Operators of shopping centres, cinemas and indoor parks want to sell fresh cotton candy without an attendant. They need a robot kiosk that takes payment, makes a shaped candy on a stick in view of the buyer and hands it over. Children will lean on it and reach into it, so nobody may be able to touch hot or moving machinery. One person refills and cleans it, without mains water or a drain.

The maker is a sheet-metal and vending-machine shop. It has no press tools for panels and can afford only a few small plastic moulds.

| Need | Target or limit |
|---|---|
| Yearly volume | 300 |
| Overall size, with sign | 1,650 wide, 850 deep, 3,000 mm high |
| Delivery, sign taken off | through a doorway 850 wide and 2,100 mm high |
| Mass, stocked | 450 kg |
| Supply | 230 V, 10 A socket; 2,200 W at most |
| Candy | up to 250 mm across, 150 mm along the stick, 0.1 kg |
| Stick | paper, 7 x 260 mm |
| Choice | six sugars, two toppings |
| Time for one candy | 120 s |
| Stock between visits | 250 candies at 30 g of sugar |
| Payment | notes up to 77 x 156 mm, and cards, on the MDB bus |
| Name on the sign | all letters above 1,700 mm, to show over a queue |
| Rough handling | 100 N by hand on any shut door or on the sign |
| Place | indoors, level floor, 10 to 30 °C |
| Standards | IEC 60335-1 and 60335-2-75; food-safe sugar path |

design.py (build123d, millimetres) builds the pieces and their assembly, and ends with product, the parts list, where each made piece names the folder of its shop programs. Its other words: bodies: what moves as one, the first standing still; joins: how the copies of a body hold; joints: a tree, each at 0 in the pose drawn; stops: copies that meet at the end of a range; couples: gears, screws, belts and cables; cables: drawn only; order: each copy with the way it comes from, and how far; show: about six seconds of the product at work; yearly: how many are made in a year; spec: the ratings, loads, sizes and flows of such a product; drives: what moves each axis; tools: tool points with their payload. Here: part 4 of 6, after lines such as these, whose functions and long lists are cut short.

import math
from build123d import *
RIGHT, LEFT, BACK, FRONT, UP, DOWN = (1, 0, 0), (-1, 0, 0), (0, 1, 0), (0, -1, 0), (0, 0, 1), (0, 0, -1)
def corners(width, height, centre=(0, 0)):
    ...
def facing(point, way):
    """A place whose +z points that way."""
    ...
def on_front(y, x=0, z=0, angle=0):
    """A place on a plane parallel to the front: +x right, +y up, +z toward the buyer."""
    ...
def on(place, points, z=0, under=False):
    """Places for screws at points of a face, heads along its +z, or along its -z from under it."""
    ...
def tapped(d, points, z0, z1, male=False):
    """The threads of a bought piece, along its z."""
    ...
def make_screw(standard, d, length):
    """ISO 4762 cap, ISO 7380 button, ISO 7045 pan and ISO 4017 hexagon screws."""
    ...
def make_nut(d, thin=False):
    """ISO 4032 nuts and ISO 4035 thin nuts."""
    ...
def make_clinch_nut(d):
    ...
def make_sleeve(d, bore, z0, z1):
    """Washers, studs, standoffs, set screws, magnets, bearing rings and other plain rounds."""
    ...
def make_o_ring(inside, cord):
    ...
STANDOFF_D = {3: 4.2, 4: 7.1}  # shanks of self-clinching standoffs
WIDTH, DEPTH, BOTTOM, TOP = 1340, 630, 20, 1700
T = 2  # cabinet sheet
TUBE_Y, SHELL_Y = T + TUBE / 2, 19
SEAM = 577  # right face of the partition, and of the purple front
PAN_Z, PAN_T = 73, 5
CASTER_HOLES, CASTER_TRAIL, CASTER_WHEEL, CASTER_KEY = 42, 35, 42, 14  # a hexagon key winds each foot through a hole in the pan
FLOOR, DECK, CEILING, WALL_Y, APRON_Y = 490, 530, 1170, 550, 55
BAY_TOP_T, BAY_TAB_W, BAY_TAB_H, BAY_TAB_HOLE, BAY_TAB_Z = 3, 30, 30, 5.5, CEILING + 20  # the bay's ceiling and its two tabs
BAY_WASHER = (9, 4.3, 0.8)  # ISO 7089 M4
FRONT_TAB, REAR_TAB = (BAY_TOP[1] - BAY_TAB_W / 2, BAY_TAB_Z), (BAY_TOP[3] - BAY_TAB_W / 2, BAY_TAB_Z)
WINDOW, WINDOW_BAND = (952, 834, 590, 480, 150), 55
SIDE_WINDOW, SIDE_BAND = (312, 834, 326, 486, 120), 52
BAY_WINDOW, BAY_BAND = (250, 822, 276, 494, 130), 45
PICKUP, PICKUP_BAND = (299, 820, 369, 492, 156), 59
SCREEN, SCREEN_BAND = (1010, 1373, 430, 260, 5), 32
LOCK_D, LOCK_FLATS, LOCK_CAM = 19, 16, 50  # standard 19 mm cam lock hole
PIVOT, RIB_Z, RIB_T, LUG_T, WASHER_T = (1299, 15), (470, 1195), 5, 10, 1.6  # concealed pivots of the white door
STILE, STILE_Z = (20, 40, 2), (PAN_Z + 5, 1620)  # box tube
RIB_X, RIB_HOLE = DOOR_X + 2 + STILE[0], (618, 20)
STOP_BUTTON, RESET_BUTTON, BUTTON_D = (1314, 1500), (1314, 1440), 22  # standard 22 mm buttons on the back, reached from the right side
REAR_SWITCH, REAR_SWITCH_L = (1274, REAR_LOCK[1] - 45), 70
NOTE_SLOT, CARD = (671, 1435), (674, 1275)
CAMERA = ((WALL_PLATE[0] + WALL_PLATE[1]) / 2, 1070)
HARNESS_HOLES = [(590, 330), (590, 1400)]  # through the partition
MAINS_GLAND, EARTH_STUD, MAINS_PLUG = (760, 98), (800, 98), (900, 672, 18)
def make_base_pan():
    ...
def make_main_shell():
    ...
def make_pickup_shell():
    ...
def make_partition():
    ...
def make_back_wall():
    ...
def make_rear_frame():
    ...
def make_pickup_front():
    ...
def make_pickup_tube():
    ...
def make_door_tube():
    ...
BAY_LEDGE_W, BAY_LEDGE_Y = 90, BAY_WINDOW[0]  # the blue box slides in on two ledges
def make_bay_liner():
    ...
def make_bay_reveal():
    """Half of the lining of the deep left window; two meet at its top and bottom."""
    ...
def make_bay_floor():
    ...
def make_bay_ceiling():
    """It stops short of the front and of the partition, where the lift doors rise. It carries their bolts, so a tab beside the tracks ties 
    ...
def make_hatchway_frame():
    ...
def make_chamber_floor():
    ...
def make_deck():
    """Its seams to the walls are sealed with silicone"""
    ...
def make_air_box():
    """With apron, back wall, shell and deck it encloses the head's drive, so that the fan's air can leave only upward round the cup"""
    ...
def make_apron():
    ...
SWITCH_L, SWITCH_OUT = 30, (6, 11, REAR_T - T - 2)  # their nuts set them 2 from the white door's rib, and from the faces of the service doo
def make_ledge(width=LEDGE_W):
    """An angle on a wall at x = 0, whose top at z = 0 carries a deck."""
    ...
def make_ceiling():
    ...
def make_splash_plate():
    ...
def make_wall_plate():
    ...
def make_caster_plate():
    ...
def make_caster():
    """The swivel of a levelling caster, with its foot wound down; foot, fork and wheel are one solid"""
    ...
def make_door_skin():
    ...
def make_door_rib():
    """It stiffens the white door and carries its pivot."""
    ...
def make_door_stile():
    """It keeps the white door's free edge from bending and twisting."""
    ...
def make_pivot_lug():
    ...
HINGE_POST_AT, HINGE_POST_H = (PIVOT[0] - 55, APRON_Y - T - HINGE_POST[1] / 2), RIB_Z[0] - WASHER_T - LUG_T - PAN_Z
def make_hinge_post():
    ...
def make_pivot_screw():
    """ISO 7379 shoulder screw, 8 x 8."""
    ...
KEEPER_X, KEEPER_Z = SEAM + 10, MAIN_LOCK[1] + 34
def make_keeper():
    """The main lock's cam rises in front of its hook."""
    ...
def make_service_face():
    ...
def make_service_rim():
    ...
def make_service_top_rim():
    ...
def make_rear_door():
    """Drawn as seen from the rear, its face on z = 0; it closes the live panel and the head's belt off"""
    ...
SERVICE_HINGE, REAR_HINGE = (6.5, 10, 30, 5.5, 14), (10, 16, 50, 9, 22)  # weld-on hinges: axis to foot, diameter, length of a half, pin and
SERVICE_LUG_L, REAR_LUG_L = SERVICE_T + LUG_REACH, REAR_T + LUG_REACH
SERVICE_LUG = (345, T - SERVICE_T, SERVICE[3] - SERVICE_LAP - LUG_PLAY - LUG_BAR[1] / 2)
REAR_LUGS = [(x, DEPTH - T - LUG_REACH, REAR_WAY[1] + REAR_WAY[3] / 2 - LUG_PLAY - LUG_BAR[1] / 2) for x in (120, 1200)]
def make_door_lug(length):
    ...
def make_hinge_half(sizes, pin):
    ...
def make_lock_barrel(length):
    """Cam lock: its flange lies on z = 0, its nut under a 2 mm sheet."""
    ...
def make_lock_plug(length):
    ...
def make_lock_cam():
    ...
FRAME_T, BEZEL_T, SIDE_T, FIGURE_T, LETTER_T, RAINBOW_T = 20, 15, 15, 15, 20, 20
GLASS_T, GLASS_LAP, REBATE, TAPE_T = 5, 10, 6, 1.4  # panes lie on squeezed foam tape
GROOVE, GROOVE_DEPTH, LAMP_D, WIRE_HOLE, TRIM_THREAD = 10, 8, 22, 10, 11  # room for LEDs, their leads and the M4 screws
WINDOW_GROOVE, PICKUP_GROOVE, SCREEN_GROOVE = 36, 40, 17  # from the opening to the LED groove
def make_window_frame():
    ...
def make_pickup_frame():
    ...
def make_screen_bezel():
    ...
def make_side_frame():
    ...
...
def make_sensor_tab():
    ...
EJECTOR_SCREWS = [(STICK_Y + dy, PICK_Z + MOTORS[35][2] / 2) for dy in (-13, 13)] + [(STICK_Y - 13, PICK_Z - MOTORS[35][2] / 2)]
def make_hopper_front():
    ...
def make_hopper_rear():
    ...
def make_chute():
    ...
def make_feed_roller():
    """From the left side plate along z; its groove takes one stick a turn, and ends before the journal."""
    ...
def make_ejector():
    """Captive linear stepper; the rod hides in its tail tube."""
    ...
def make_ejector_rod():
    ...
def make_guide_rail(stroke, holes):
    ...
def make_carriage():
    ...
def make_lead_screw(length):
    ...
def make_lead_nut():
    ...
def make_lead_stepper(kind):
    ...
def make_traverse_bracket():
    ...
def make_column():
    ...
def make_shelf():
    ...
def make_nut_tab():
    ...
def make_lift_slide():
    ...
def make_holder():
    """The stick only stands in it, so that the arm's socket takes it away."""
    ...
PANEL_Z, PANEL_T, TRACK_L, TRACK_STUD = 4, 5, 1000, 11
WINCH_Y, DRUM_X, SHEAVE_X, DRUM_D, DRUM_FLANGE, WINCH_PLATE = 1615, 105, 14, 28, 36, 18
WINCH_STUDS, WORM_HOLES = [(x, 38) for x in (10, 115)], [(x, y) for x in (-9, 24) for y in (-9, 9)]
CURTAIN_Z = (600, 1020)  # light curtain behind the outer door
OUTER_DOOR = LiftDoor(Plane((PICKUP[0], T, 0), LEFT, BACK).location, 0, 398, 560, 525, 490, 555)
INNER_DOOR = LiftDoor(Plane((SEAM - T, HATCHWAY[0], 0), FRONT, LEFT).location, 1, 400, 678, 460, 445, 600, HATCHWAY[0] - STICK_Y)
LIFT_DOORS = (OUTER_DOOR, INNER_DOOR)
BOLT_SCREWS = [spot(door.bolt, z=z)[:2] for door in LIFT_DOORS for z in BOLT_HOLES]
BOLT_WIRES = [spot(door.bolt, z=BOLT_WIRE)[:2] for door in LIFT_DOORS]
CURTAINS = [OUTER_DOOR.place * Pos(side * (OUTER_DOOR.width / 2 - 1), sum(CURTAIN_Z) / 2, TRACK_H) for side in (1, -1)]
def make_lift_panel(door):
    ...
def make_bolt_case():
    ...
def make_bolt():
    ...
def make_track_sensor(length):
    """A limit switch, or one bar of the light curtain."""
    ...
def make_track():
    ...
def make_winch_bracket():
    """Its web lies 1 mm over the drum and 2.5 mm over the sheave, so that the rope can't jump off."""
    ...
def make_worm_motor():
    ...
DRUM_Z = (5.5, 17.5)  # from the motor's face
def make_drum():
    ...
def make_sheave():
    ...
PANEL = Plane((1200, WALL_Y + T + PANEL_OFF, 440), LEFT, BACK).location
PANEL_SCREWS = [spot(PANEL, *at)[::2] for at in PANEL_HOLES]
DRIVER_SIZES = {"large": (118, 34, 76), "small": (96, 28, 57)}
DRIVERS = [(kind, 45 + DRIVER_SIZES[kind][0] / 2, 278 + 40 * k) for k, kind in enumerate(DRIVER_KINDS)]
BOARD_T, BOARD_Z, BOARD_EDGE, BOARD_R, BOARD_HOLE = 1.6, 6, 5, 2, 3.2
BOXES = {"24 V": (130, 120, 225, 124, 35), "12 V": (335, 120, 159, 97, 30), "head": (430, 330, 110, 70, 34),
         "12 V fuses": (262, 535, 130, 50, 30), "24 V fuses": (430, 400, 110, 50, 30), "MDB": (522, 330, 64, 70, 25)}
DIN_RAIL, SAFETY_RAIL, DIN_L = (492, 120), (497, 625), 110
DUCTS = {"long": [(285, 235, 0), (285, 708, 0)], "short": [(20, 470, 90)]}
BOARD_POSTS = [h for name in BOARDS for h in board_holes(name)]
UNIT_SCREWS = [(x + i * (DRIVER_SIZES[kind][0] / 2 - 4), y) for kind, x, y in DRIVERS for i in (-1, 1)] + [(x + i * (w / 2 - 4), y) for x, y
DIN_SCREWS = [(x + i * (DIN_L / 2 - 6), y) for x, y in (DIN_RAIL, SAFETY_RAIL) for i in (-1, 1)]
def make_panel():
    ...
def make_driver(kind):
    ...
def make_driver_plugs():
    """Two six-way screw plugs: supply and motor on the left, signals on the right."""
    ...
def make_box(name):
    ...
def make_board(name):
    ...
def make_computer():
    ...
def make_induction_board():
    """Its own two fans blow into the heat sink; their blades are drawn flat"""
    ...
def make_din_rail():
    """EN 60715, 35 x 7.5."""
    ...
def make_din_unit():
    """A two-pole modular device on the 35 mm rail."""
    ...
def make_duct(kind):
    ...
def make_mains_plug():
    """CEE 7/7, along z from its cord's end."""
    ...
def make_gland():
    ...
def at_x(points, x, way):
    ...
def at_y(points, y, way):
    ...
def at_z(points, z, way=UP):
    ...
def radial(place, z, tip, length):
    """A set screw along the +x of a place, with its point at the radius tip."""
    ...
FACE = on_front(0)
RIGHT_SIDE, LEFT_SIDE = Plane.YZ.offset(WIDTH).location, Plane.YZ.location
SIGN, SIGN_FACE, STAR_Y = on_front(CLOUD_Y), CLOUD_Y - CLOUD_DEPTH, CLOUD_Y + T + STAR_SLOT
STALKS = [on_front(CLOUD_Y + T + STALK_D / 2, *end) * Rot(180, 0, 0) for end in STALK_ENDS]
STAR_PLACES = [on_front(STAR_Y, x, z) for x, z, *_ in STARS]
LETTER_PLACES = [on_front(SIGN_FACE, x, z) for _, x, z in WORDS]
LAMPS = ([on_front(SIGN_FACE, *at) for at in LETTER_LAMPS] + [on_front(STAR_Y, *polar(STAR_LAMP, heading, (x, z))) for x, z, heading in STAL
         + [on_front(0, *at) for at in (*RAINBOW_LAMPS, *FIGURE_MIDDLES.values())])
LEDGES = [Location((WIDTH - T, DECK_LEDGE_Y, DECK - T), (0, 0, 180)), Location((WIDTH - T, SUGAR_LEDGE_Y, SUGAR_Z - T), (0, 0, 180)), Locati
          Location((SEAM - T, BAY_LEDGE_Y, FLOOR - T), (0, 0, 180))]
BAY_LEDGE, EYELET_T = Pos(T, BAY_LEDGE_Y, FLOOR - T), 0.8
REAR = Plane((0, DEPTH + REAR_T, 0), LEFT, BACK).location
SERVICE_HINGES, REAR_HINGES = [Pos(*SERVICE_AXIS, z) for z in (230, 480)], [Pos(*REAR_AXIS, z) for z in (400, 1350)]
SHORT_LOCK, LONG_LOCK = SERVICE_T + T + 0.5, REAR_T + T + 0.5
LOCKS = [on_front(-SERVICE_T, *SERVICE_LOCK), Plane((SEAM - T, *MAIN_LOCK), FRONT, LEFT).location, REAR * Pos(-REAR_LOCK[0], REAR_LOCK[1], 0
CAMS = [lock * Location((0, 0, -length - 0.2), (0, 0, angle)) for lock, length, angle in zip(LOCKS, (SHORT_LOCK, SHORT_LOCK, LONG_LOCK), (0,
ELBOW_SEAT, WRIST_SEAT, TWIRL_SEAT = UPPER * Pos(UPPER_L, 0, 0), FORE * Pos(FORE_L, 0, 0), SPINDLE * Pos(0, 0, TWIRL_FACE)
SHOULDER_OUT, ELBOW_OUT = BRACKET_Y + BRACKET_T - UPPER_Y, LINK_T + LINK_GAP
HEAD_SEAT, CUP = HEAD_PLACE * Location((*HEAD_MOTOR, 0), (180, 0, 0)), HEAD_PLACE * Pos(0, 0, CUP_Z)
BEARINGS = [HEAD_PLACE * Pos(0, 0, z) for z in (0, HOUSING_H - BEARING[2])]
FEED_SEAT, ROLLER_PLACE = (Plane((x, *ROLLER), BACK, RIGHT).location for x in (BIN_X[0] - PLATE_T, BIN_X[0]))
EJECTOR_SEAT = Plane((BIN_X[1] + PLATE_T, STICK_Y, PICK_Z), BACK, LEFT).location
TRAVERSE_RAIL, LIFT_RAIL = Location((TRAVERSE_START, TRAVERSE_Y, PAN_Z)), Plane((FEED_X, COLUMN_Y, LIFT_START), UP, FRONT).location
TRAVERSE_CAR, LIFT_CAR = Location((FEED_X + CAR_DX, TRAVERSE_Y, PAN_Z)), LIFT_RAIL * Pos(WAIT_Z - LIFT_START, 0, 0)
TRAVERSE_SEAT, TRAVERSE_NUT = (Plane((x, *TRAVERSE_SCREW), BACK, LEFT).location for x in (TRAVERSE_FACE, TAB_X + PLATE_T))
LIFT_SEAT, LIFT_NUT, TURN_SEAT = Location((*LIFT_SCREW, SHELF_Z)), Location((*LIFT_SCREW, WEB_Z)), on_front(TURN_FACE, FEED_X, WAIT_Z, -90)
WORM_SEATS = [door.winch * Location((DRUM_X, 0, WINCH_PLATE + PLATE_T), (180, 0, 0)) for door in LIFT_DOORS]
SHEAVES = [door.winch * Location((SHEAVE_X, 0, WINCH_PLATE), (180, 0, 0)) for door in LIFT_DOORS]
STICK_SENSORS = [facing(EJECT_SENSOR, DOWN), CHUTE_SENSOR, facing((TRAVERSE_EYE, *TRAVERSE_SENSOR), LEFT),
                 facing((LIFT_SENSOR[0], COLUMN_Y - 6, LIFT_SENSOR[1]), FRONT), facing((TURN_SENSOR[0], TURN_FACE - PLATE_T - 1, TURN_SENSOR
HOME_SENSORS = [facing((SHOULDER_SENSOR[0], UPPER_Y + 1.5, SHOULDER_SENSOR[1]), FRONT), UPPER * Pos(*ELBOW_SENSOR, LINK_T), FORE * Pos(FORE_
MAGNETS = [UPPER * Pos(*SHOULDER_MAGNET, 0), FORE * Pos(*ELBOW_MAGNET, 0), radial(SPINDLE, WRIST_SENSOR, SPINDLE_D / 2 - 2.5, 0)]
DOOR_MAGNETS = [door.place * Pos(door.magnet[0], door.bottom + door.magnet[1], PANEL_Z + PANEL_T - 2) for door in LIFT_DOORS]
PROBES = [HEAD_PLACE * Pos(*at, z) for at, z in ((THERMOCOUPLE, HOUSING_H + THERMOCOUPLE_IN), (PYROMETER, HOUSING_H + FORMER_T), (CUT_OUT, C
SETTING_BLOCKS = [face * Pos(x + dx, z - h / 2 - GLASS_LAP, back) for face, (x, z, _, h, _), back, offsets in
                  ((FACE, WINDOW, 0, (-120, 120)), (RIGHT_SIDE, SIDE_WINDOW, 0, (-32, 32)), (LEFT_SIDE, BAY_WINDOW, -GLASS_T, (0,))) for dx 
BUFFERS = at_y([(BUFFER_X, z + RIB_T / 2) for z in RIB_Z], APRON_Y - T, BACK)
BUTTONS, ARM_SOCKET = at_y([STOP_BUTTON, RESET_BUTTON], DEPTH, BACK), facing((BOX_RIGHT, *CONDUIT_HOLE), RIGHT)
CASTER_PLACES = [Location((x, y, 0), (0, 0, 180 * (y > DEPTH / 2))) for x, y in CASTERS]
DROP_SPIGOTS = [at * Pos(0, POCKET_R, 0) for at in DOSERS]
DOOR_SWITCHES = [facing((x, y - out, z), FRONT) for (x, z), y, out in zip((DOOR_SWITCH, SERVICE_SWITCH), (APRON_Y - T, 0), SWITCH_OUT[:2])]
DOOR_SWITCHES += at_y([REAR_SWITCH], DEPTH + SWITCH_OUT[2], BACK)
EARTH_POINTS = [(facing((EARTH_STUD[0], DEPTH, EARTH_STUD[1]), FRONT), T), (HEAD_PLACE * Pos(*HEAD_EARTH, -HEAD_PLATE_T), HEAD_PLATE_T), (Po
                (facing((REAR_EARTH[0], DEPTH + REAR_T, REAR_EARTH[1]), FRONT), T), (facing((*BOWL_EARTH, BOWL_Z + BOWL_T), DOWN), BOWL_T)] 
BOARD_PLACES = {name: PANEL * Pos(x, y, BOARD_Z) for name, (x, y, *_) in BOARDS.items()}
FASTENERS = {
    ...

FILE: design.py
    "Dog set screw": ("ISO4026 M3x4", [radial(at, DOG_SET_Z, 2.5, 4) for at in DOSERS]),
    "Shield screw": ("ISO7045 M3x10", [at for doser in DOSERS for at in on(doser, SHIELD_SCREWS, SHIELD_Z + 1)]),
    "Pump screw": ("ISO7380 M4x8", at_z(PUMP_SCREWS + VALVE_SCREWS, PAN_Z + 3)),
    "Speaker screw": ("ISO7380 M4x8", at_z(SPEAKER_SCREWS, PAN_Z + 2)),
    "Bin screw": ("ISO7380 M5x8", at_z(BIN_SCREWS, PAN_Z + PLATE_T)),
    "Feed motor screw": ("ISO7380 M3x8", on(FEED_SEAT, GEARMOTOR_HOLES, PLATE_T)),
    "Roller set screw": ("ISO4026 M4x8", [radial(ROLLER_PLACE, ROLLER_SET, 2.5, 8)]),
    "Ejector screw": ("ISO7380 M3x8", at_x(EJECTOR_SCREWS, BIN_X[1], LEFT)),
    "Traverse rail screw": ("ISO4762 M3x10", at_z(TRAVERSE_RAIL_SCREWS, PAN_Z + GUIDE_H - 4.5)),
    "Column screw": ("ISO4762 M3x6", on(TRAVERSE_CAR, corners(CAR_HOLES, CAR_HOLES), CAR_H + PLATE_T)),
    "Traverse bracket screw": ("ISO7380 M4x8", at_z(TRAVERSE_BRACKET_SCREWS, PAN_Z + PLATE_T)),
    "Traverse motor screw": ("ISO4762 M3x8", on(TRAVERSE_SEAT, motor_holes(42), PLATE_T)),
    "Traverse nut screw": ("ISO4762 M3x6", on(TRAVERSE_NUT, NUT_HOLES, PLATE_T)),
    "Lift rail screw": ("ISO4762 M3x10", on(LIFT_RAIL, [(s, 0) for s in LIFT_HOLES], GUIDE_H - 4.5)),
    "Slide screw": ("ISO4762 M3x6", on(LIFT_CAR, corners(CAR_HOLES, CAR_HOLES), CAR_H + PLATE_T)),
    "Lift motor screw": ("ISO7380 M4x8", on(LIFT_SEAT, motor_holes(57), PLATE_T)),
    "Lift nut screw": ("ISO4762 M3x6", on(LIFT_NUT, NUT_HOLES, PLATE_T)),
    "Turn motor screw": ("ISO7380 M4x8", on(TURN_SEAT, motor_holes(57), PLATE_T)),
    "Holder set screw": ("ISO4026 M4x8", on(HOLDER, [(0, 0)], -11.5, True)),
    "Door stud": ("STUD M4x10", [at * Pos(0, 0, -T) for door in LIFT_DOORS for at in door.track_studs + door.winch_studs]),
    "Door stop": ("STANDOFF M4x12", [at * Pos(0, 0, -T) for door in LIFT_DOORS for at in door.stop_places]),
    "Track nut": ("ISO4032 M4", [at * Pos(0, 0, 2.5) for door in LIFT_DOORS for at in door.track_studs]),
    "Winch nut": ("ISO4032 M4", [at * Pos(0, 0, PLATE_T) for door in LIFT_DOORS for at in door.winch_studs]),
    "Worm motor screw": ("ISO7380 M3x8", [at for seat in WORM_SEATS for at in on(seat, WORM_HOLES, PLATE_T)]),
    "Drum set screw": ("ISO4026 M4x8", [radial(seat, sum(DRUM_Z) / 2, 2.5, 8) for seat in WORM_SEATS]),
    "Sheave nut": ("ISO4032 M6", [door.winch * Pos(SHEAVE_X, 0, WINCH_PLATE + PLATE_T) for door in LIFT_DOORS]),
    "Rope screw": ("ISO4762 M4x8", [door.anchor * Pos(0, 0, EYELET_T) for door in LIFT_DOORS]),
    "Rope nut": ("ISO4035 M4", [door.anchor * Location((0, 0, -PANEL_T), (180, 0, 0)) for door in LIFT_DOORS]),
    "Bolt screw": ("ISO7380 M4x8", at_z(BOLT_SCREWS, CEILING + BAY_TOP_T)),
    "Panel screw": ("ISO7380 M5x10", at_y(PANEL_SCREWS, WALL_Y + 2 * T, BACK)),
    "Board standoff": ("STANDOFF M3x8", on(PANEL, BOARD_POSTS, -T)),
    "Board screw": ("ISO7045 M3x6", on(PANEL, BOARD_POSTS, BOARD_Z + BOARD_T)),
    "Unit screw": ("ISO7045 M3x6", on(PANEL, UNIT_SCREWS, 2)),
    "DIN rail screw": ("ISO7045 M3x6", on(PANEL, DIN_SCREWS, 1)),
    "Earth stud": ("STUD M6x16", [at for at, _ in EARTH_POINTS]),
    "Earth nut": ("ISO4032 M6", [at * Pos(0, 0, t + 0.7) for at, t in EARTH_POINTS]),
}


def fitted(name):
    """All copies of a fastener, in their places."""
    standard, size = FASTENERS[name][0].split(" M")
    d, length = (float(n) for n in (size + "x0").split("x")[:2])
    if standard in ("ISO4032", "ISO4035"):
        piece = make_nut(d, standard == "ISO4035")
    elif standard == "CLINCH":
        piece = make_clinch_nut(d)
    elif standard == "ISO4026":
        piece = make_sleeve(d, 0, -length, 0)
    elif standard == "STUD":
        piece = make_sleeve(d, 0, 0, length)
    elif standard == "STANDOFF":
        piece = make_sleeve(STANDOFF_D[d], d, 0, length)
    else:
        piece = make_screw(standard, d, length)
    return placed(piece, FASTENERS[name][1])


def placed(piece, places):
    return [at * piece for at in places]


def lettered(name, *numbers):
    return placed(make_letter(name), [LETTER_PLACES[n] for n in numbers])


if __name__ == "__main__":
    geared, gearmotor, gearmotor_shaft = make_geared_stepper("small"), make_gearmotor(), make_shaft(6, 14)
    stick, plunger, carriage, lead_nut = make_sleeve(STICK_D, 0, 0, STICK_L), make_plunger(), make_carriage(), make_lead_nut()
    assembly = Compound(children=[
        make_base_pan(),  # Base pan-1
        make_main_shell(),  # Main shell-1
        make_pickup_shell(),  # Pickup shell-1
        make_partition(),  # Partition-1
        make_back_wall(),  # Back wall-1
        make_rear_frame(),  # Rear frame-1
        make_pickup_front(),  # Pickup front-1
        on_front(TUBE_Y) * make_pickup_tube(),  # Pickup tube-1
        make_bay_liner(),  # Bay liner-1
        *placed(make_bay_reveal(), [Location((0, *BAY_WINDOW[:2]), (a, 0, 0)) for a in (0, 180)]),  # Bay reveal
        make_bay_floor(),  # Bay floor-1
        make_bay_ceiling(),  # Bay ceiling-1
        make_hatchway_frame(),  # Hatchway frame-1
        make_chamber_floor(),  # Chamber floor-1
        make_deck(),  # Deck-1
        make_air_box(),  # Air box-1
        Location((*HEAD, RIM_Z), (180, 0, 0)) * make_collar(),  # Collar-1
        make_apron(),  # Apron-1
        *placed(make_ledge(), LEDGES),  # Ledge
        BAY_LEDGE * make_ledge(BAY_LEDGE_W),  # Bay ledge-1
        make_ceiling(),  # Ceiling-1
        make_splash_plate(),  # Splash plate-1
        make_wall_plate(),  # Wall plate-1
        Pos(0, 0, TOP - T - ROOF_T) * make_roof_plate(),  # Roof plate-1
        *placed(make_caster_plate(), CASTER_PLACES),  # Caster plate
        *placed(make_caster(), CASTER_PLACES),  # Caster
        make_door_skin(),  # Door skin-1
        on_front(TUBE_Y) * make_door_tube(),  # Door tube-1
        *placed(make_door_rib(), [Pos(0, 0, z) for z in RIB_Z]),  # Door rib
        Pos(RIB_X - STILE[0] / 2, T + STILE[1] / 2, 0) * make_door_stile(),  # Door stile-1
        *placed(make_rest(), BUFFERS),  # Door buffer
        *placed(make_pivot_lug(), [Pos(0, 0, z - WASHER_T) for z in RIB_Z]),  # Pivot lug
        Pos(*HINGE_POST_AT, PAN_Z) * make_hinge_post(),  # Hinge post-1
        *placed(make_sleeve(16, 8.4, 0, WASHER_T), [Pos(*PIVOT, z - WASHER_T) for z in RIB_Z]),  # Pivot washer
        *placed(make_pivot_screw(), [Pos(*PIVOT, z - WASHER_T) for z in RIB_Z] + SHEAVES),  # Shoulder screw
        Pos(0, 0, KEEPER_Z) * make_keeper(),  # Keeper-1
        make_service_face(),  # Service face-1
        make_service_rim(),  # Service rim-1
        make_service_top_rim(),  # Service top rim-1
        REAR * make_rear_door(),  # Rear door-1
        Pos(*SERVICE_LUG) * make_door_lug(SERVICE_LUG_L),  # Service lug-1
        *placed(make_door_lug(REAR_LUG_L), [Pos(*at) for at in REAR_LUGS]),  # Rear lug
        *placed(make_hinge_half(SERVICE_HINGE, True), [at * Rot(0, 0, 90) for at in SERVICE_HINGES]),  # Hinge pin
        *placed(make_hinge_half(SERVICE_HINGE, False), SERVICE_HINGES),  # Hinge cup
        *placed(make_hinge_half(REAR_HINGE, True), [at * Rot(0, 0, -90) for at in REAR_HINGES]),  # Rear hinge pin
        *placed(make_hinge_half(REAR_HINGE, False), REAR_HINGES),  # Rear hinge cup
        *placed(make_lock_barrel(SHORT_LOCK), LOCKS[:2]),  # Lock barrel
        *placed(make_lock_plug(SHORT_LOCK), LOCKS[:2]),  # Lock plug
        *placed(make_lock_cam(), CAMS[:2]),  # Lock cam
        LOCKS[2] * make_lock_barrel(LONG_LOCK),  # Rear lock barrel-1
        LOCKS[2] * make_lock_plug(LONG_LOCK),  # Rear lock plug-1
        CAMS[2] * make_lock_cam(),  # Rear lock cam-1
        *placed(make_sleeve(25, LOCK_D, -T - 4, -T), LOCKS),  # Lock nut
        FACE * make_window_frame(),  # Window frame-1
        FACE * make_glass(WINDOW),  # Main pane-1
        FACE * Pos(0, 0, REBATE - TAPE_T) * make_tape(WINDOW),  # Window tape-1
        RIGHT_SIDE * Pos(0, 0, REBATE - TAPE_T) * make_tape(SIDE_WINDOW),  # Side tape-1
        LEFT_SIDE * Pos(0, 0, -REBATE) * make_tape(BAY_WINDOW),  # Bay tape-1
        *placed(make_setting_block(), SETTING_BLOCKS),  # Setting block
        *placed(make_wire_bush(), at_y(DOOR_WIRES + PICKUP_WIRES, 0, FRONT) + at_z([FLOOR_WIRE], FLOOR) + at_z(BOLT_WIRES, CEILING + BAY_TOP_T - T, DOWN)),  # Wire bush
        *placed(make_grommet(40), at_x(HARNESS_HOLES, SEAM, LEFT) + at_z([AIR_BOX_WAY], AIR_BOX_Z - T)),  # Large grommet
        *placed(make_grommet(22), at_y([ARM_CABLE_HOLE, *SUGAR_TUBE_HOLES], WALL_Y, BACK)),  # Grommet
        *placed(make_grommet(16), at_z(TOPPING_DROPS, CEILING) + at_z(AIR_BOX_HOLES, AIR_BOX_Z - T)),  # Small grommet
        *placed(make_grommet(16, RIB_T), [Pos(*RIB_HOLE, z) for z in RIB_Z]),  # Rib grommet
        *placed(make_sleeve(20.2, 16, -T - ROOF_T, FOOT_T), [Pos(*POST_MIDDLE, TOP), on_front(CLOUD_Y - 4, POST_X, POST_WIRE_Z)]),  # Sign bush
        FACE * make_led_strip(WINDOW, WINDOW_GROOVE),  # Window LED strip-1
        FACE * make_screen_bezel(),  # Screen bezel-1
        FACE * make_led_strip(SCREEN, SCREEN_GROOVE),  # Screen LED strip-1
        FACE * make_pickup_frame(),  # Pickup frame-1
        FACE * make_led_strip(PICKUP, PICKUP_GROOVE),  # Pickup LED strip-1
        RIGHT_SIDE * make_side_frame(),  # Side frame-1
        RIGHT_SIDE * make_glass(SIDE_WINDOW),  # Side pane-1
        LEFT_SIDE * make_bay_frame(),  # Bay frame-1
        LEFT_SIDE * Pos(0, 0, -GLASS_T) * make_glass(BAY_WINDOW),  # Bay pane-1
        on_front(T, *SCREEN[:2]) * make_monitor(),  # Monitor-1
        on_front(0, *NOTE_SLOT) * make_note_acceptor(),  # Note acceptor-1
        on_front(0, *NOTE_SLOT) * make_cash_box(),  # Cash box-1
        on_front(0, *CARD) * make_card_reader(),  # Card reader-1
        on_front(0, *CARD) * make_reader_face(),  # Reader face-1
        on_front(0, *FIGURE_MIDDLES["round"]) * make_round_figure(),  # Round figure-1
        on_front(0, *FIGURE_MIDDLES["heart"]) * make_heart_figure(),  # Heart figure-1
        on_front(0, *FIGURE_MIDDLES["flower"]) * make_flower_figure(),  # Flower figure-1
        FACE * make_rainbow(),  # Rainbow-1
        on_front(-RAINBOW_T) * make_small_cloud(),  # Small cloud-1
        *placed(make_small_cloud_spacer(), [on_front(0, *at) for at in SMALL_CLOUD_POSTS]),  # Small cloud spacer
        SIGN * make_cloud(),  # Cloud-1
        *placed(make_cloud_spacer(), [on_front(CLOUD_Y, *at) for at in CLOUD_POSTS]),  # Cloud spacer
        SIGN * make_sign_plate(),  # Sign plate-1
        Pos(*POST_MIDDLE, TOP + FOOT_T) * make_sign_post(),  # Sign post-1
        Pos(0, 0, TOP) * make_sign_foot(),  # Sign foot-1
        *placed(make_stalk(), STALKS),  # Stalk
        STAR_PLACES[0] * make_upper_star(),  # Upper star-1
        STAR_PLACES[1] * make_lower_star(),  # Lower star-1
        *lettered("small C", 0),  # Small C
        *lettered("O", 1),  # First O
        *lettered("T", 2),  # First T
        *lettered("T", 3),  # Second T
        *lettered("O", 4),  # Second O
        *lettered("small N", 5),  # Small N
        *lettered("big C", 6),  # Big C
        *lettered("A", 7),  # Big A
        *lettered("big N", 8),  # Big N
        *lettered("D", 9),  # Big D
        *lettered("Y", 10),  # Big Y
        *placed(make_sleeve(20, 0, 3, GROOVE_DEPTH), LAMPS),  # LED module
        make_shoulder_bracket(),  # Shoulder bracket-1
        make_shoulder_box(),  # Shoulder box-1
        ARM_SOCKET * make_arm_socket(),  # Arm socket-1
        ARM_SOCKET * make_sleeve(26, 20, -BOX_T - 4, -BOX_T),  # Arm socket nut-1
        ARM_SOCKET * make_arm_plug(),  # Arm plug-1
        SHOULDER_FACE * make_geared_stepper("large"),  # Shoulder motor-1
        UPPER * Pos(0, 0, -SHOULDER_OUT) * make_keyed_output("large", SHOULDER_OUT),  # Shoulder output-1
        UPPER * make_upper_link(),  # Upper link-1
        UPPER * Pos(0, 0, LINK_T) * make_shoulder_cap(),  # Shoulder cap-1
        ELBOW_SEAT * geared,  # Elbow motor-1
        FORE * Pos(0, 0, -ELBOW_OUT) * make_keyed_output("small", ELBOW_OUT),  # Elbow output-1
        FORE * make_forearm(),  # Forearm-1
        FORE * Pos(0, 0, LINK_T) * make_elbow_cap(),  # Elbow cap-1
        WRIST_SEAT * geared,  # Wrist motor-1
        HAND * Pos(0, 0, -WRIST_OUT) * make_wrist_output(),  # Wrist output-1
        *placed(make_motor_cover(), [ELBOW_SEAT, WRIST_SEAT]),  # Motor cover
        SPINDLE * make_wrist_block(),  # Wrist block-1
        TWIRL_SEAT * make_twirl_motor(),  # Twirl motor-1
        TWIRL_SEAT * make_twirl_shaft(),  # Twirl shaft-1
        SPINDLE * make_spindle_cover(),  # Spindle cover-1
        SPINDLE * make_socket(),  # Socket-1
        *placed(plunger, [radial(SPINDLE, z, STICK_D / 2, 0) for z in PLUNGERS]),  # Plunger
        *placed(stick, [SPINDLE * Pos(0, 0, STICK_TIP - STICK_L), HOLDER * Pos(0, 0, HOLDER_FLOOR)]),  # Stick
        SPINDLE * make_socket_sensor(),  # Socket sensor-1
        *placed(make_barrel_sensor(4, 20), HOME_SENSORS),  # Home sensor
        *placed(make_sleeve(4, 0, 0, 2), MAGNETS + DOOR_MAGNETS),  # Magnet
        Location((*REST, FLOOR), (180, 0, 0)) * make_rest(),  # Arm rest-1
        KNIFE_PLACE * make_knife(),  # Knife-1
        make_knife_bracket(),  # Knife bracket-1
        KNIFE_PLACE * Pos(*KNIFE_ROLLER, KNIFE_T + 0.2) * make_knife_roller(),  # Knife roller-1
        Pos(*LAMP, CEILING) * make_lamp(),  # Lamp-1
        facing((CAMERA[0], WALL_Y - 5, CAMERA[1]), FRONT) * make_camera(),  # Camera-1
        *placed(make_barrel_sensor(8, SWITCH_L), DOOR_SWITCHES[:2]),  # Door switch
        DOOR_SWITCHES[2] * make_barrel_sensor(8, REAR_SWITCH_L),  # Rear switch-1
        BUTTONS[0] * make_button(40, 32),  # Stop button-1
        BUTTONS[1] * make_button(24, 16),  # Reset button-1
        *placed(make_sleeve(30, BUTTON_D, -T - 6, -T), BUTTONS),  # Button nut
        *placed(make_head_rail(), [Pos(HEAD[0] + dx, 0, RAIL_TOP) for dx in (-RAIL_DX, RAIL_DX)]),  # Head rail
        *placed(make_mount(), on(HEAD_PLACE, MOUNTS, RAIL_TOP - HEAD_Z)),  # Rubber mount
        HEAD_PLACE * make_head_plate(),  # Head plate-1
        HEAD_PLACE * make_housing(),  # Bearing housing-1
        *placed(make_sleeve(BEARING[1], 21, 0, BEARING[2]), BEARINGS),  # Outer ring
        *placed(make_sleeve(20.4, BEARING[0], 0, BEARING[2]), BEARINGS),  # Inner ring
        HEAD_PLACE * make_head_spindle(),  # Head spindle-1
        HEAD_PLACE * make_spindle_pulley(),  # Spindle pulley-1
        HEAD_SEAT * make_motor("57 long"),  # Head motor-1
        HEAD_SEAT * make_shaft(8, 27),  # Head motor shaft-1
        HEAD_PLACE * Pos(*HEAD_MOTOR, 0) * make_motor_pulley(),  # Motor pulley-1
        HEAD_PLACE * make_belt(),  # Belt-1
        HEAD_PLACE * Pos(0, 0, HOUSING_H) * make_former(),  # Coil former-1
        HEAD_PLACE * Pos(0, 0, HOUSING_H + FORMER_T) * make_sleeve(CUP_D, COIL_BORE, 0, COIL_T),  # Coil-1

        PROBES[0] * make_barrel_sensor(4, 20),  # Thermocouple-1
        PROBES[1] * make_barrel_sensor(4, 20),  # Pyrometer-1
        PROBES[2] * make_barrel_sensor(4, CUT_OUT_L),  # Thermal cutout-1
        HEAD_PLACE * Pos(0, 0, STANDPIPE) * make_pipe_bush(),  # Pipe bush-1
        CUP * Pos(0, 0, CUP_H) * make_deflector(),  # Deflector-1
        HEAD_PLACE * make_wash_tee(),  # Wash tee-1
        CUP * make_cup(),  # Head cup-1
        CUP * Pos(0, 0, CUP_FLOOR) * make_inner_disc(),  # Inner disc-1
        CUP * Pos(0, 0, CUP_H) * make_head_lid(),  # Head lid-1
        HEAD_PLACE * make_pipe_bracket(),  # Pipe bracket-1
        HEAD_PLACE * make_centre_pipe(),  # Centre pipe-1
        HEAD_PLACE * Pos(*FUNNEL, 0) * make_funnel(),  # Funnel-1
        Pos(*HEAD, BOWL_Z) * make_bowl(),  # Bowl-1
        Pos(*HEAD, BOWL_Z + BOWL_T) * make_baffle(),  # Baffle-1
        Pos(*NOZZLE, BOWL_Z + BOWL_T) * make_nozzle(),  # Nozzle-1
        make_sugar_deck(),  # Sugar deck-1
        Pos(0, 0, MANIFOLD_Z) * make_manifold(),  # Manifold-1
        Pos(*BLOWER, SUGAR_Z - T) * make_blower(),  # Blower-1
        Pos((SEAM + WIDTH) / 2, SUGAR_Y[0] + 32, SUGAR_Z - T) * make_mat(),  # Warming mat-1
        *placed(gearmotor, [at * Pos(0, 0, -T) for at in DOSERS]),  # Doser motor
        *placed(gearmotor_shaft, [at * Pos(0, 0, -T) for at in DOSERS]),  # Doser shaft
        *placed(make_drive_dog(), DOSERS),  # Drive dog
        *placed(make_drop_spigot(), DROP_SPIGOTS),  # Drop spigot
        *placed(make_o_ring(SEAL_GROOVE, SEAL_CORD), [at * Pos(0, 0, z) for pegs, z in ((DOSERS, DOG_SEAL_Z), (DROP_SPIGOTS, SPIGOT_SEAL_Z)) for at in pegs]),  # Doser seal
        *placed(make_doser_base(), DOSERS),  # Doser base
        *placed(make_dosing_wheel(), [at * Pos(0, 0, BASE_FLOOR) for at in DOSERS]),  # Dosing wheel
        *placed(make_shield(), [at * Pos(0, 0, SHIELD_Z) for at in DOSERS]),  # Shield
        *placed(make_canister(), [at * Pos(0, 0, SHIELD_Z) for at in DOSERS]),  # Canister
        *placed(make_canister_lid(), [at * Pos(0, 0, SHIELD_Z + CANISTER_H) for at in DOSERS]),  # Canister lid
        Pos(*FAN, CEILING + T) * make_fan(),  # Fan-1
        Pos(*FAN, CEILING) * make_filter(),  # Filter-1
        Plane((FAN_OUTLET[0], WALL_Y - 70, FAN_OUTLET[1]), BACK, LEFT).location * make_air_duct(),  # Air duct-1
        Pos(*WATER_TANK[:2], PAN_Z) * make_tank(WATER_TANK),  # Water tank-1
        Pos(*WASTE_TANK[:2], PAN_Z) * make_tank(WASTE_TANK),  # Waste tank-1
        Pos(*PUMP, PAN_Z) * make_pump(),  # Pump-1
        Pos(*VALVE, PAN_Z) * make_valve(),  # Wash valve-1
        *placed(make_can_cap(), [Pos(*at) for at in NECKS]),  # Can cap
        *placed(make_speaker(), [Pos(*at, PAN_Z) for at in SPEAKERS]),  # Speaker
        make_bin_left(),  # Bin left side-1
        make_bin_right(),  # Bin right side-1
        Pos(0, 0, EJECT_TAB_Z) * make_sensor_tab(),  # Sensor tab-1
        make_hopper_front(),  # Hopper front-1
        make_hopper_rear(),  # Hopper rear-1
        make_chute(),  # Chute-1
        FEED_SEAT * gearmotor,  # Feed motor-1
        FEED_SEAT * make_shaft(6, 17),  # Feed shaft-1
        ROLLER_PLACE * make_feed_roller(),  # Feed roller-1
        EJECTOR_SEAT * make_ejector(),  # Ejector motor-1
        EJECTOR_SEAT * make_ejector_rod(),  # Ejector rod-1
        TRAVERSE_RAIL * make_guide_rail(FEED_X - PICK_X, TRAVERSE_HOLES),  # Traverse rail-1
        TRAVERSE_CAR * carriage,  # Traverse carriage-1
        make_traverse_bracket(),  # Traverse bracket-1
        TRAVERSE_SEAT * make_lead_stepper(42),  # Traverse motor-1
        TRAVERSE_SEAT * make_lead_screw(TRAVERSE_FACE - PICK_X - 16),  # Traverse screw-1
        TRAVERSE_NUT * lead_nut,  # Traverse nut-1
        make_column(),  # Column-1
        make_shelf(),  # Motor shelf-1
        make_nut_tab(),  # Nut tab-1
        LIFT_RAIL * make_guide_rail(HIGH_Z - PICK_Z, LIFT_HOLES),  # Lift rail-1
        LIFT_CAR * carriage,  # Lift carriage-1
        LIFT_SEAT * make_lead_stepper(57),  # Lift motor-1
        LIFT_SEAT * make_lead_screw(FLOOR - 6 - SHELF_Z),  # Lift screw-1
        LIFT_NUT * lead_nut,  # Lift nut-1
        make_lift_slide(),  # Lift slide-1
        TURN_SEAT * make_motor("57 short"),  # Turn motor-1
        TURN_SEAT * make_shaft(8, 25),  # Turn shaft-1
        HOLDER * make_holder(),  # Stick holder-1
        *placed(make_barrel_sensor(4, STICK_SENSOR_L), STICK_SENSORS),  # Stick sensor
        OUTER_DOOR.place * Pos(0, OUTER_DOOR.bottom, PANEL_Z) * make_lift_panel(OUTER_DOOR),  # Outer door-1
        INNER_DOOR.place * Pos(0, INNER_DOOR.bottom, PANEL_Z) * make_lift_panel(INNER_DOOR),  # Inner door-1
        *placed(make_track(), OUTER_DOOR.tracks + INNER_DOOR.tracks),  # Track
        *placed(make_bolt_case(), [door.bolt for door in LIFT_DOORS]),  # Bolt case
        *placed(make_bolt(), [door.bolt for door in LIFT_DOORS]),  # Door bolt
        *placed(make_track_sensor(23), OUTER_DOOR.limits + INNER_DOOR.limits),  # Limit switch
        *placed(make_track_sensor(CURTAIN_Z[1] - CURTAIN_Z[0]), CURTAINS),  # Light curtain
        *placed(make_winch_bracket(), [door.winch for door in LIFT_DOORS]),  # Winch bracket
        *placed(make_worm_motor(), WORM_SEATS),  # Worm motor
        *placed(make_shaft(6, 17), WORM_SEATS),  # Worm shaft
        *placed(make_drum(), WORM_SEATS),  # Drum
        *placed(make_sheave(), SHEAVES),  # Sheave
        PANEL * make_panel(),  # Electrical panel-1
        *placed(make_driver("large"), on(PANEL, [d[1:] for d in DRIVERS if d[0] == "large"])),  # Large driver
        *placed(make_driver("small"), on(PANEL, [d[1:] for d in DRIVERS if d[0] == "small"])),  # Small driver
        *placed(make_driver_plugs(), [PANEL * Pos(x, y, DRIVER_SIZES[kind][2]) for kind, x, y in DRIVERS if kind == "large"]),  # Large driver plugs
        *placed(make_driver_plugs(), [PANEL * Pos(x, y, DRIVER_SIZES[kind][2]) for kind, x, y in DRIVERS if kind == "small"]),  # Small driver plugs
        BOARD_PLACES["relay"] * make_board("relay"),  # Relay board-1
        BOARD_PLACES["control"] * make_board("control"),  # Control board-1
        BOARD_PLACES["guard"] * make_board("guard"),  # Guard board-1
        BOARD_PLACES["computer"] * make_computer(),  # Computer-1
        BOARD_PLACES["induction"] * make_induction_board(),  # Induction driver-1
        PANEL * Pos(*BOXES["24 V"][:2], 0) * make_box("24 V"),  # Motor supply-1
        PANEL * Pos(*BOXES["12 V"][:2], 0) * make_box("12 V"),  # Logic supply-1
        PANEL * Pos(*BOXES["head"][:2], 0) * make_box("head"),  # Head driver-1
        PANEL * Pos(*BOXES["12 V fuses"][:2], 0) * make_box("12 V fuses"),  # Logic fuses-1
        PANEL * Pos(*BOXES["24 V fuses"][:2], 0) * make_box("24 V fuses"),  # Motor fuses-1
        PANEL * Pos(*BOXES["MDB"][:2], 0) * make_box("MDB"),  # Payment adapter-1
        *placed(make_din_rail(), on(PANEL, [DIN_RAIL, SAFETY_RAIL])),  # DIN rail
        PANEL * Pos(*SAFETY_RAIL, 0) * make_din_unit(),  # Safety relay-1
        PANEL * Pos(DIN_RAIL[0] - 19, DIN_RAIL[1], 0) * make_din_unit(),  # Contactor-1
        PANEL * Pos(DIN_RAIL[0] + 19, DIN_RAIL[1], 0) * make_din_unit(),  # Breaker-1
        *placed(make_duct("long"), [PANEL * Location((x, y, 0), (0, 0, a)) for x, y, a in DUCTS["long"]]),  # Long duct
        *placed(make_duct("short"), [PANEL * Location((x, y, 0), (0, 0, a)) for x, y, a in DUCTS["short"]]),  # Short duct
        facing((MAINS_GLAND[0], DEPTH, MAINS_GLAND[1]), BACK) * make_gland(),  # Gland-1
        facing((MAINS_GLAND[0], DEPTH, MAINS_GLAND[1]), BACK) * make_sleeve(22, 16, -T - 5, -T),  # Gland nut-1
        facing(MAINS_PLUG, RIGHT) * make_mains_plug(),  # Mains plug-1
        *fitted("Caster screw"),  # Caster screw
        *fitted("Ledge nut"),  # Ledge nut
        *fitted("Floor nut"),  # Floor nut
        *fitted("Wall nut"),  # Wall nut
        *fitted("Panel seat nut"),  # Panel seat nut
        *fitted("Shell nut"),  # Shell nut
        *fitted("Ceiling nut"),  # Ceiling nut
        *fitted("Shoulder nut"),  # Shoulder nut
        *fitted("Box nut"),  # Box nut
        *fitted("Knife nut"),  # Knife nut
        *fitted("Bowl nut"),  # Bowl nut
        *fitted("Panel nut"),  # Panel nut
        *fitted("Partition nut"),  # Partition nut
        *fitted("Liner screw"),  # Liner screw
        *fitted("Bay tab stud"),  # Bay tab stud
        *placed(make_sleeve(*BAY_WASHER[:2], 0, BAY_WASHER[2]), at_y([FRONT_TAB], T + BAY_TOP_T, BACK)),  # Bay tab washer
        *fitted("Bay tab nut"),  # Bay tab nut
        *fitted("Bay tab screw"),  # Bay tab screw
        *fitted("Deck screw"),  # Deck screw
        *fitted("Wall screw"),  # Wall screw
        *fitted("Door trim screw"),  # Door trim screw
        *fitted("Screen screw"),  # Screen screw
        *fitted("Pickup trim screw"),  # Pickup trim screw
        *fitted("Small cloud screw"),  # Small cloud screw
        *fitted("Side frame screw"),  # Side frame screw
        *fitted("Bay frame screw"),  # Bay frame screw
        *fitted("Letter screw"),  # Letter screw
        *fitted("Cloud screw"),  # Cloud screw
        *fitted("Star screw"),  # Star screw
        *fitted("Foot bolt"),  # Foot bolt
        *fitted("Shoulder bolt"),  # Shoulder bolt
        *fitted("Box screw"),  # Box screw
        *fitted("Shoulder motor screw"),  # Shoulder motor screw
        *fitted("Shoulder cap screw"),  # Shoulder cap screw
        *fitted("Elbow cap screw"),  # Elbow cap screw
        *fitted("Elbow motor screw"),  # Elbow motor screw
        *fitted("Wrist motor screw"),  # Wrist motor screw
        *fitted("Cover screw"),  # Cover screw
        *fitted("Block set screw"),  # Block set screw
        *fitted("Block screw"),  # Block screw
        *fitted("Nose screw"),  # Nose screw
        *fitted("Socket set screw"),  # Socket set screw
        *fitted("Home sensor nut"),  # Home sensor nut
        *fitted("Stick sensor nut"),  # Stick sensor nut
        *fitted("Probe nut"),  # Probe nut
        *fitted("Knife screw"),  # Knife screw
        *fitted("Knife roller screw"),  # Knife roller screw
        *fitted("Knife roller nut"),  # Knife roller nut
        *fitted("Nozzle nut"),  # Nozzle nut
        *fitted("Switch nut"),  # Switch nut
        *fitted("Ceiling screw"),  # Ceiling screw
        *fitted("Filter screw"),  # Filter screw
        *fitted("Mount nut"),  # Mount nut
        *fitted("Housing screw"),  # Housing screw
        *fitted("Former screw"),  # Former screw
        *fitted("Cup screw"),  # Cup screw
        *fitted("Rim bolt"),  # Rim bolt
        *fitted("Head motor screw"),  # Head motor screw
        *fitted("Spindle set screw"),  # Spindle set screw
        *fitted("Pulley set screw"),  # Pulley set screw
        *fitted("Pipe screw"),  # Pipe screw
        *fitted("Bowl screw"),  # Bowl screw
        *fitted("Sugar deck screw"),  # Sugar deck screw
        *fitted("Blower screw"),  # Blower screw
        *fitted("Doser screw"),  # Doser screw
        *fitted("Dog set screw"),  # Dog set screw
        *fitted("Shield screw"),  # Shield screw
        *fitted("Pump screw"),  # Pump screw
        *fitted("Speaker screw"),  # Speaker screw
        *fitted("Bin screw"),  # Bin screw
        *fitted("Feed motor screw"),  # Feed motor screw
        *fitted("Roller set screw"),  # Roller set screw
        *fitted("Ejector screw"),  # Ejector screw
        *fitted("Traverse rail screw"),  # Traverse rail screw
        *fitted("Column screw"),  # Column screw
        *fitted("Traverse bracket screw"),  # Traverse bracket screw
        *fitted("Traverse motor screw"),  # Traverse motor screw
        *fitted("Traverse nut screw"),  # Traverse nut screw
        *fitted("Lift rail screw"),  # Lift rail screw
        *fitted("Slide screw"),  # Slide screw
        *fitted("Lift motor screw"),  # Lift motor screw
        *fitted("Lift nut screw"),  # Lift nut screw
        *fitted("Turn motor screw"),  # Turn motor screw
        *fitted("Holder set screw"),  # Holder set screw
        *fitted("Door stud"),  # Door stud
        *fitted("Door stop"),  # Door stop
        *fitted("Track nut"),  # Track nut
        *fitted("Winch nut"),  # Winch nut
        *fitted("Worm motor screw"),  # Worm motor screw
        *fitted("Drum set screw"),  # Drum set screw
        *fitted("Sheave nut"),  # Sheave nut
        *placed(make_sleeve(9, 4.3, 0, EYELET_T), [door.anchor for door in LIFT_DOORS]),  # Rope eyelet
        *fitted("Rope screw"),  # Rope screw
        *fitted("Rope nut"),  # Rope nut
        *fitted("Bolt screw"),  # Bolt screw
        *fitted("Panel screw"),  # Panel screw
        *fitted("Board standoff"),  # Board standoff
        *fitted("Board screw"),  # Board screw
        *fitted("Unit screw"),  # Unit screw
        *fitted("DIN rail screw"),  # DIN rail screw
        *fitted("Earth stud"),  # Earth stud
        *placed(make_sleeve(11, 6.4, 0, 0.7), [at * Pos(0, 0, t) for at, t in EARTH_POINTS]),  # Earth washer
        *fitted("Earth nut"),  # Earth nut
    ])


# ---------------------------------------------------------------- what is made, and what is bought
# The welded cabinet is white inside and out, and purple left of the seam; pieces of other colours are coated singly.
WHITE, PURPLE, VIOLET, BLUE = "#d2d2d2 paint", "#8b72cc paint", "#a96cc6 paint", "#1a9bc8 paint"
TEAL, YELLOW, YELLOW_PLASTIC, PINK, BLACK = "#3a8f9f paint", "#c4b23e paint", "#c4b23e plastic", "#cda2ca plastic", "black plastic"
SHEET, STEEL, STAINLESS, ALUMINIUM, ACETAL = "steel DC01", "mild steel S235", "stainless steel 304", "aluminium 6061-T6", "acetal (POM)"


def made(material, finish, *names, folder=None):
    return {name: {"folder": folder or name.lower().replace(" ", "_"), "material": material, "finish": finish} for name in names}


def bought(what, finish, threads=(), material=None, **grams):
    """The parts of one bought unit with their grams (_ for a space in a name); threads are the first one's."""
    parts = {name.replace("_", " "): {"bought": what, "finish": finish, "grams": g, **({"material": material} if material else {})} for name, g in grams.items()}
    if threads:
        next(iter(parts.values()))["threads"] = list(threads)
    return parts


def fine(d, pitch, z0, z1, male=True):
    return [{"male": male, "d": d, "pitch": pitch, "from": [0, 0, z0], "to": [0, 0, z1]}]


def neck_thread(tank):
    *_, d, h = tank
    return [{"male": True, "d": NECK, "pitch": NECK_PITCH, "from": [0, d / 4, h + NECK_H], "to": [0, d / 4, h]}]


WASHED = ("Cup screw", "Rim bolt", "Shield screw", "Doser screw", "Bowl screw", "Nozzle nut", "Knife screw", "Knife roller screw", "Knife roller nut", "Socket set screw", "Dog set screw")  # A2, for sugar and water

PIECES = {  # the acrylic is opal, and glows where its LEDs are
    **made(STEEL, WHITE, "Base pan", "Roof plate", "Door tube", "Door rib", "Door stile", "Pivot lug", "Hinge post", "Keeper", "Head rail"),
    **made(SHEET, WHITE, "Main shell", "Rear frame", "Door skin", "Rear door", "Sign plate", "Electrical panel"),
    **made(SHEET, WHITE, "Partition", "Back wall", "Chamber floor", "Deck", "Collar", "Air box", "Apron", "Ledge", "Ceiling", "Splash plate", "Wall plate", "Shoulder bracket", "Shoulder box", "Knife bracket"),
    **made(STEEL, WHITE, "Hatchway frame", "Rear lug"),
    **made(STEEL, VIOLET, "Service lug"),
    **made(SHEET, PURPLE, "Pickup shell", "Pickup front", "Bay ledge"),
    **made(STEEL, PURPLE, "Pickup tube"),
    **made(SHEET, VIOLET, "Service face", "Service rim", "Service top rim"),
    **made(SHEET, BLUE, "Bay liner", "Bay reveal", "Bay floor"),
    **made(STEEL, BLUE, "Bay ceiling"),
    **made(STEEL, "#8e8e90 paint", "Sign post", "Sign foot"),
    **made(STEEL, YELLOW, "Stalk"),
    **made("acrylic", PINK, "Window frame", "Screen bezel"),
    **made("acrylic", "#a96cc6 plastic", "Pickup frame"),
    **made("acrylic", YELLOW_PLASTIC, "Side frame", "Bay frame"),
    **made("acrylic", "#f8e896 plastic", "Rainbow", "Upper star", "Lower star", "Big A"),
    **made("acrylic", "#b9e2f3 plastic", "Round figure", "Big Y"),
    **made("acrylic", "#f156e8 plastic", "Heart figure", "Small N", "Big C"),
    **made("acrylic", "#ff8a8a plastic", "Flower figure", "Big D"),
    **made("acrylic", "#f9b4f2 plastic", "Small C"),
    **made("acrylic", "#d2f5b8 plastic", "Big N"),
    **made("acrylic", "#f156e8 plastic", "First O", folder="letter_o"),
    **made("acrylic", "#ff8a8a plastic", "Second O", folder="letter_o"),
    **made("acrylic", "#ffd465 plastic", "First T", folder="letter_t"),
    **made("acrylic", "#d2f5b8 plastic", "Second T", folder="letter_t"),
    **made("ABS", "#cccccc plastic", "Cloud", "Cloud spacer"),
    **made("ABS", "#e2e2e2 plastic", "Small cloud", "Small cloud spacer"),
    **made(ALUMINIUM, TEAL, "Upper link", "Forearm", "Knife"),
    **made(ALUMINIUM, YELLOW, "Shoulder cap", "Elbow cap", "Wrist block", "Socket"),
    **made("ABS", YELLOW_PLASTIC, "Motor cover"),
    **made("PA12", YELLOW_PLASTIC, "Spindle cover"),
    **made("TPE", "white plastic", "Canister lid"),
    **made(ALUMINIUM, "aluminium", "Bearing housing", "Spindle pulley", "Motor pulley", "Stick holder", "Drum"),
    **made("aluminium 6063-T6", "aluminium", "Track"),
    **made(STAINLESS, "stainless steel", "Head plate", "Head spindle", "Inner disc", "Pipe bracket", "Centre pipe", "Bowl", "Baffle", "Sugar deck", "Manifold", "Shield", "Deflector"),
    **made("stainless steel 303", "stainless steel", "Drive dog"),
    **made(STAINLESS, "stainless steel", "Drop spigot"),
    **made("PTFE", "white plastic", "Pipe bush"),
    **made("stainless steel 430", "stainless steel", "Head cup", "Head lid"),
    **made("phenolic laminate", "#6b4423 plastic", "Coil former"),
    **made(ACETAL, "white plastic", "Knife roller", "Dosing wheel", "Feed roller", "Sheave"),
    **made("PC", "clear", "Canister", "Doser base", "Outer door", "Inner door"),
    **made(SHEET, "zinc steel", "Bin left side", "Bin right side", "Hopper front", "Hopper rear", "Chute", "Traverse bracket", "Column", "Motor shelf", "Nut tab", "Sensor tab", "Lift slide", "Winch bracket"),
    **made("FR4", "black plastic", "Relay board", "Control board", "Guard board"),
    **{name: {"bought": standard, **({"finish": "stainless steel", "material": STAINLESS} if name in WASHED else {})} for name, (standard, _) in FASTENERS.items()},
    "Pivot washer": {"bought": "NYLON M8"},
    "Bay tab washer": {"bought": "ISO7089 M4"},
    "Magnet": {"bought": "MAGNET 4x2"},
    "Arm rest": {"bought": "FOOT 20x5"},
    "Door buffer": {"bought": "FOOT 20x5"},
    "Outer ring": {"bought": "BEARING 6002"},
    "Inner ring": {"bought": "BEARING 6002"},
    "Gland": {"bought": "GLAND M16"},
    **bought("gland locknut M16x1.5", BLACK, fine(16, 1.5, -T - 5, -T, False), Gland_nut=2),
    **bought("levelling swivel caster 68 high, 250 kg, wound from above", "grey plastic", tapped(5, corners(CASTER_HOLES, CASTER_HOLES), PAN_Z - PAN_T, PAN_Z - PAN_T - 8), Caster_plate=150, Caster=330),
    **bought("ISO 7379 shoulder screw 8 x 8, M6", "blackened steel", fine(6, 1, 0, -9.5), "steel", Shoulder_screw=10),
    **bought("weld-on lift-off hinge 10 x 60", PURPLE, material=STEEL, Hinge_pin=22),
    **bought("weld-on lift-off hinge 10 x 60", VIOLET, material=STEEL, Hinge_cup=17),
    **bought("weld-on lift-off hinge 16 x 100", WHITE, material=STEEL, Rear_hinge_pin=98, Rear_hinge_cup=76),
    **bought("cam lock 19 x 17.5", "chrome", fine(LOCK_D, 1, 0, -SHORT_LOCK), Lock_barrel=35, Lock_plug=11, Lock_cam=13),
    **bought("cam lock 19 x 62.5", "chrome", fine(LOCK_D, 1, 0, -LONG_LOCK), Rear_lock_barrel=90, Rear_lock_plug=35, Rear_lock_cam=13),
    **bought("cam lock nut M19x1", "zinc steel", fine(LOCK_D, 1, -T - 4, -T, False), "steel", Lock_nut=6),
    **bought("toughened glass 5 mm, 610 x 500", "clear", material="glass", Main_pane=3540),
    **bought("toughened glass 5 mm, 346 x 506", "clear", material="glass", Side_pane=2000),
    **bought("toughened glass 5 mm, 296 x 514", "clear", material="glass", Bay_pane=1690),
    **bought("double-sided EPDM foam glazing tape 8 x 1.4", "black rubber", material="foam", Window_tape=3, Side_tape=2, Bay_tape=2),
    **bought("self-adhesive EPDM setting block 14 x 5 x 3", "black rubber", material="rubber EPDM", Setting_block=0.3),
    **bought("silicone O-ring 11.5 x 1.5, food grade", "#c8502a plastic", material="silicone", Doser_seal=0.1),
    **bought("rubber wire bush for a 10 mm hole", "black rubber", material="rubber", Wire_bush=0.2),
    **bought("rubber grommet for a 40 mm hole", "black rubber", material="rubber", Large_grommet=1.3),
    **bought("rubber grommet for a 22 mm hole", "black rubber", material="rubber", Grommet=0.7),
    **bought("rubber grommet for a 16 mm hole in 5 mm plate", "black rubber", material="rubber", Rib_grommet=0.7),
    **bought("rubber cable sleeve 20 x 16", "black rubber", material="rubber", Sign_bush=2.2),
    **bought("DIN 6798 serrated lock washer M6", "zinc steel", material="steel", Earth_washer=0.4),
    **bought("crimped rope eyelet M4", "stainless steel", material="stainless steel", Rope_eyelet=0.3),
    **bought("rubber grommet for a 16 mm hole", "black rubber", material="rubber", Small_grommet=0.5),
    **bought("side-bending LED strip 12 V 10 W, 2.1 m", "white plastic", Window_LED_strip=60),
    **bought("side-bending LED strip 12 V 7 W, 1.5 m", "white plastic", Screen_LED_strip=45),
    **bought("side-bending LED strip 12 V 8 W, 1.7 m", "white plastic", Pickup_LED_strip=50),
    **bought("round LED module 12 V 1 W", "white plastic", LED_module=3),
    **bought("open-frame touch monitor 19.5 inch, 12 V 20 W", "#f6e4e0 plastic", Monitor=4200),
    **bought("note acceptor with locked stacker for 400 notes, MDB 24 V 12 W", "#2b2420 plastic", tapped(4, corners(60, 120), 0, 10), Note_acceptor=700, Cash_box=400),
    **bought("MDB master with USB port, 24 V 3 A", BLACK, Payment_adapter=90),
    **bought("card reader, MDB 24 V 5 W", "#c9b832 plastic", tapped(4, corners(56, 80), 0, 10), Card_reader=280),
    **bought("card reader, MDB 24 V 5 W", BLACK, Reader_face=15),
    **bought("stepper 57 x 56, 2.8 A 1.2 N m, with 10:1 planetary gearbox", "blackened steel", geared_threads("large"), Shoulder_motor=1400),
    **bought("stepper 57 x 56, 2.8 A 1.2 N m, with 10:1 planetary gearbox", "steel", output_thread("large", SHOULDER_OUT), Shoulder_output=36),
    **bought("stepper 42 x 38, 1.7 A 0.36 N m, with 19:1 planetary gearbox for 6 N m, hardened gears", "blackened steel", geared_threads("small"), Elbow_motor=440),
    **bought("stepper 42 x 38, 1.7 A 0.36 N m, with 19:1 planetary gearbox for 6 N m, hardened gears", "steel", output_thread("small", ELBOW_OUT), Elbow_output=21),
    **bought("stepper 42 x 38, 1.7 A 0.36 N m, with 14:1 planetary gearbox, long shaft", "blackened steel", geared_threads("small"), Wrist_motor=440, Wrist_output=24),
    **bought("stepper 35 x 34, 1 A 0.18 N m, hollow shaft", "blackened steel", motor_threads(35), Twirl_motor=175, Twirl_shaft=3.3),
    **bought("spring ball plunger M4, 8 to 14 N, with locking patch", "stainless steel", fine(4, 0.7, 7.5, 0.8), "stainless steel", Plunger=0.6),
    **bought("reflective fibre sensor M3 with 60 mm sleeve, 5 V", "stainless steel", fine(3, 0.5, BLOCK_END, SENSOR_TAIL), Socket_sensor=1.8),
    **bought("circular connector M23, 26 poles 3 A, keyed", "zinc steel", fine(20, 1, 0, -16) + fine(23, 1, 13, 3), Arm_socket=35),
    **bought("circular plug M23, 26 poles 3 A, keyed, for 12 mm conduit", "zinc steel", fine(23, 1, 5, 13, False), Arm_plug=60),
    **bought("connector nut M20x1", "zinc steel", fine(20, 1, -BOX_T - 4, -BOX_T, False), Arm_socket_nut=7),
    **bought("Hall home switch M4, 5 V", "stainless steel", fine(4, 0.7, 0, -20), Home_sensor=1.5),
    **bought("reflective optical sensor M4, 5 V", "stainless steel", fine(4, 0.7, 0, -STICK_SENSOR_L), Stick_sensor=2.5),
    **bought("LED lamp 12 V 6 W", "white plastic", Lamp=120),
    **bought("USB camera M12, 5 V 1 W", BLACK, fine(12, 0.75, -2, -11), Camera=6),
    **bought("inductive door safety switch M8, 4 mm range, 12 V 0.3 A", "stainless steel", fine(8, 1, 0, -SWITCH_L), Door_switch=10),
    **bought("inductive door safety switch M8 x 70, 4 mm range, 12 V 0.3 A", "stainless steel", fine(8, 1, 0, -REAR_SWITCH_L), Rear_switch=22),
    **bought("emergency stop button 22 mm, latching, 2 NC 12 V 1 A", "#c0281e plastic", fine(BUTTON_D, 1.5, 0, -14), Stop_button=45),
    **bought("key reset button 22 mm, 1 NO 12 V 1 A", BLACK, fine(BUTTON_D, 1.5, 0, -14), Reset_button=35),
    **bought("button nut M22x1.5", BLACK, fine(BUTTON_D, 1.5, -T - 6, -T, False), Button_nut=3),
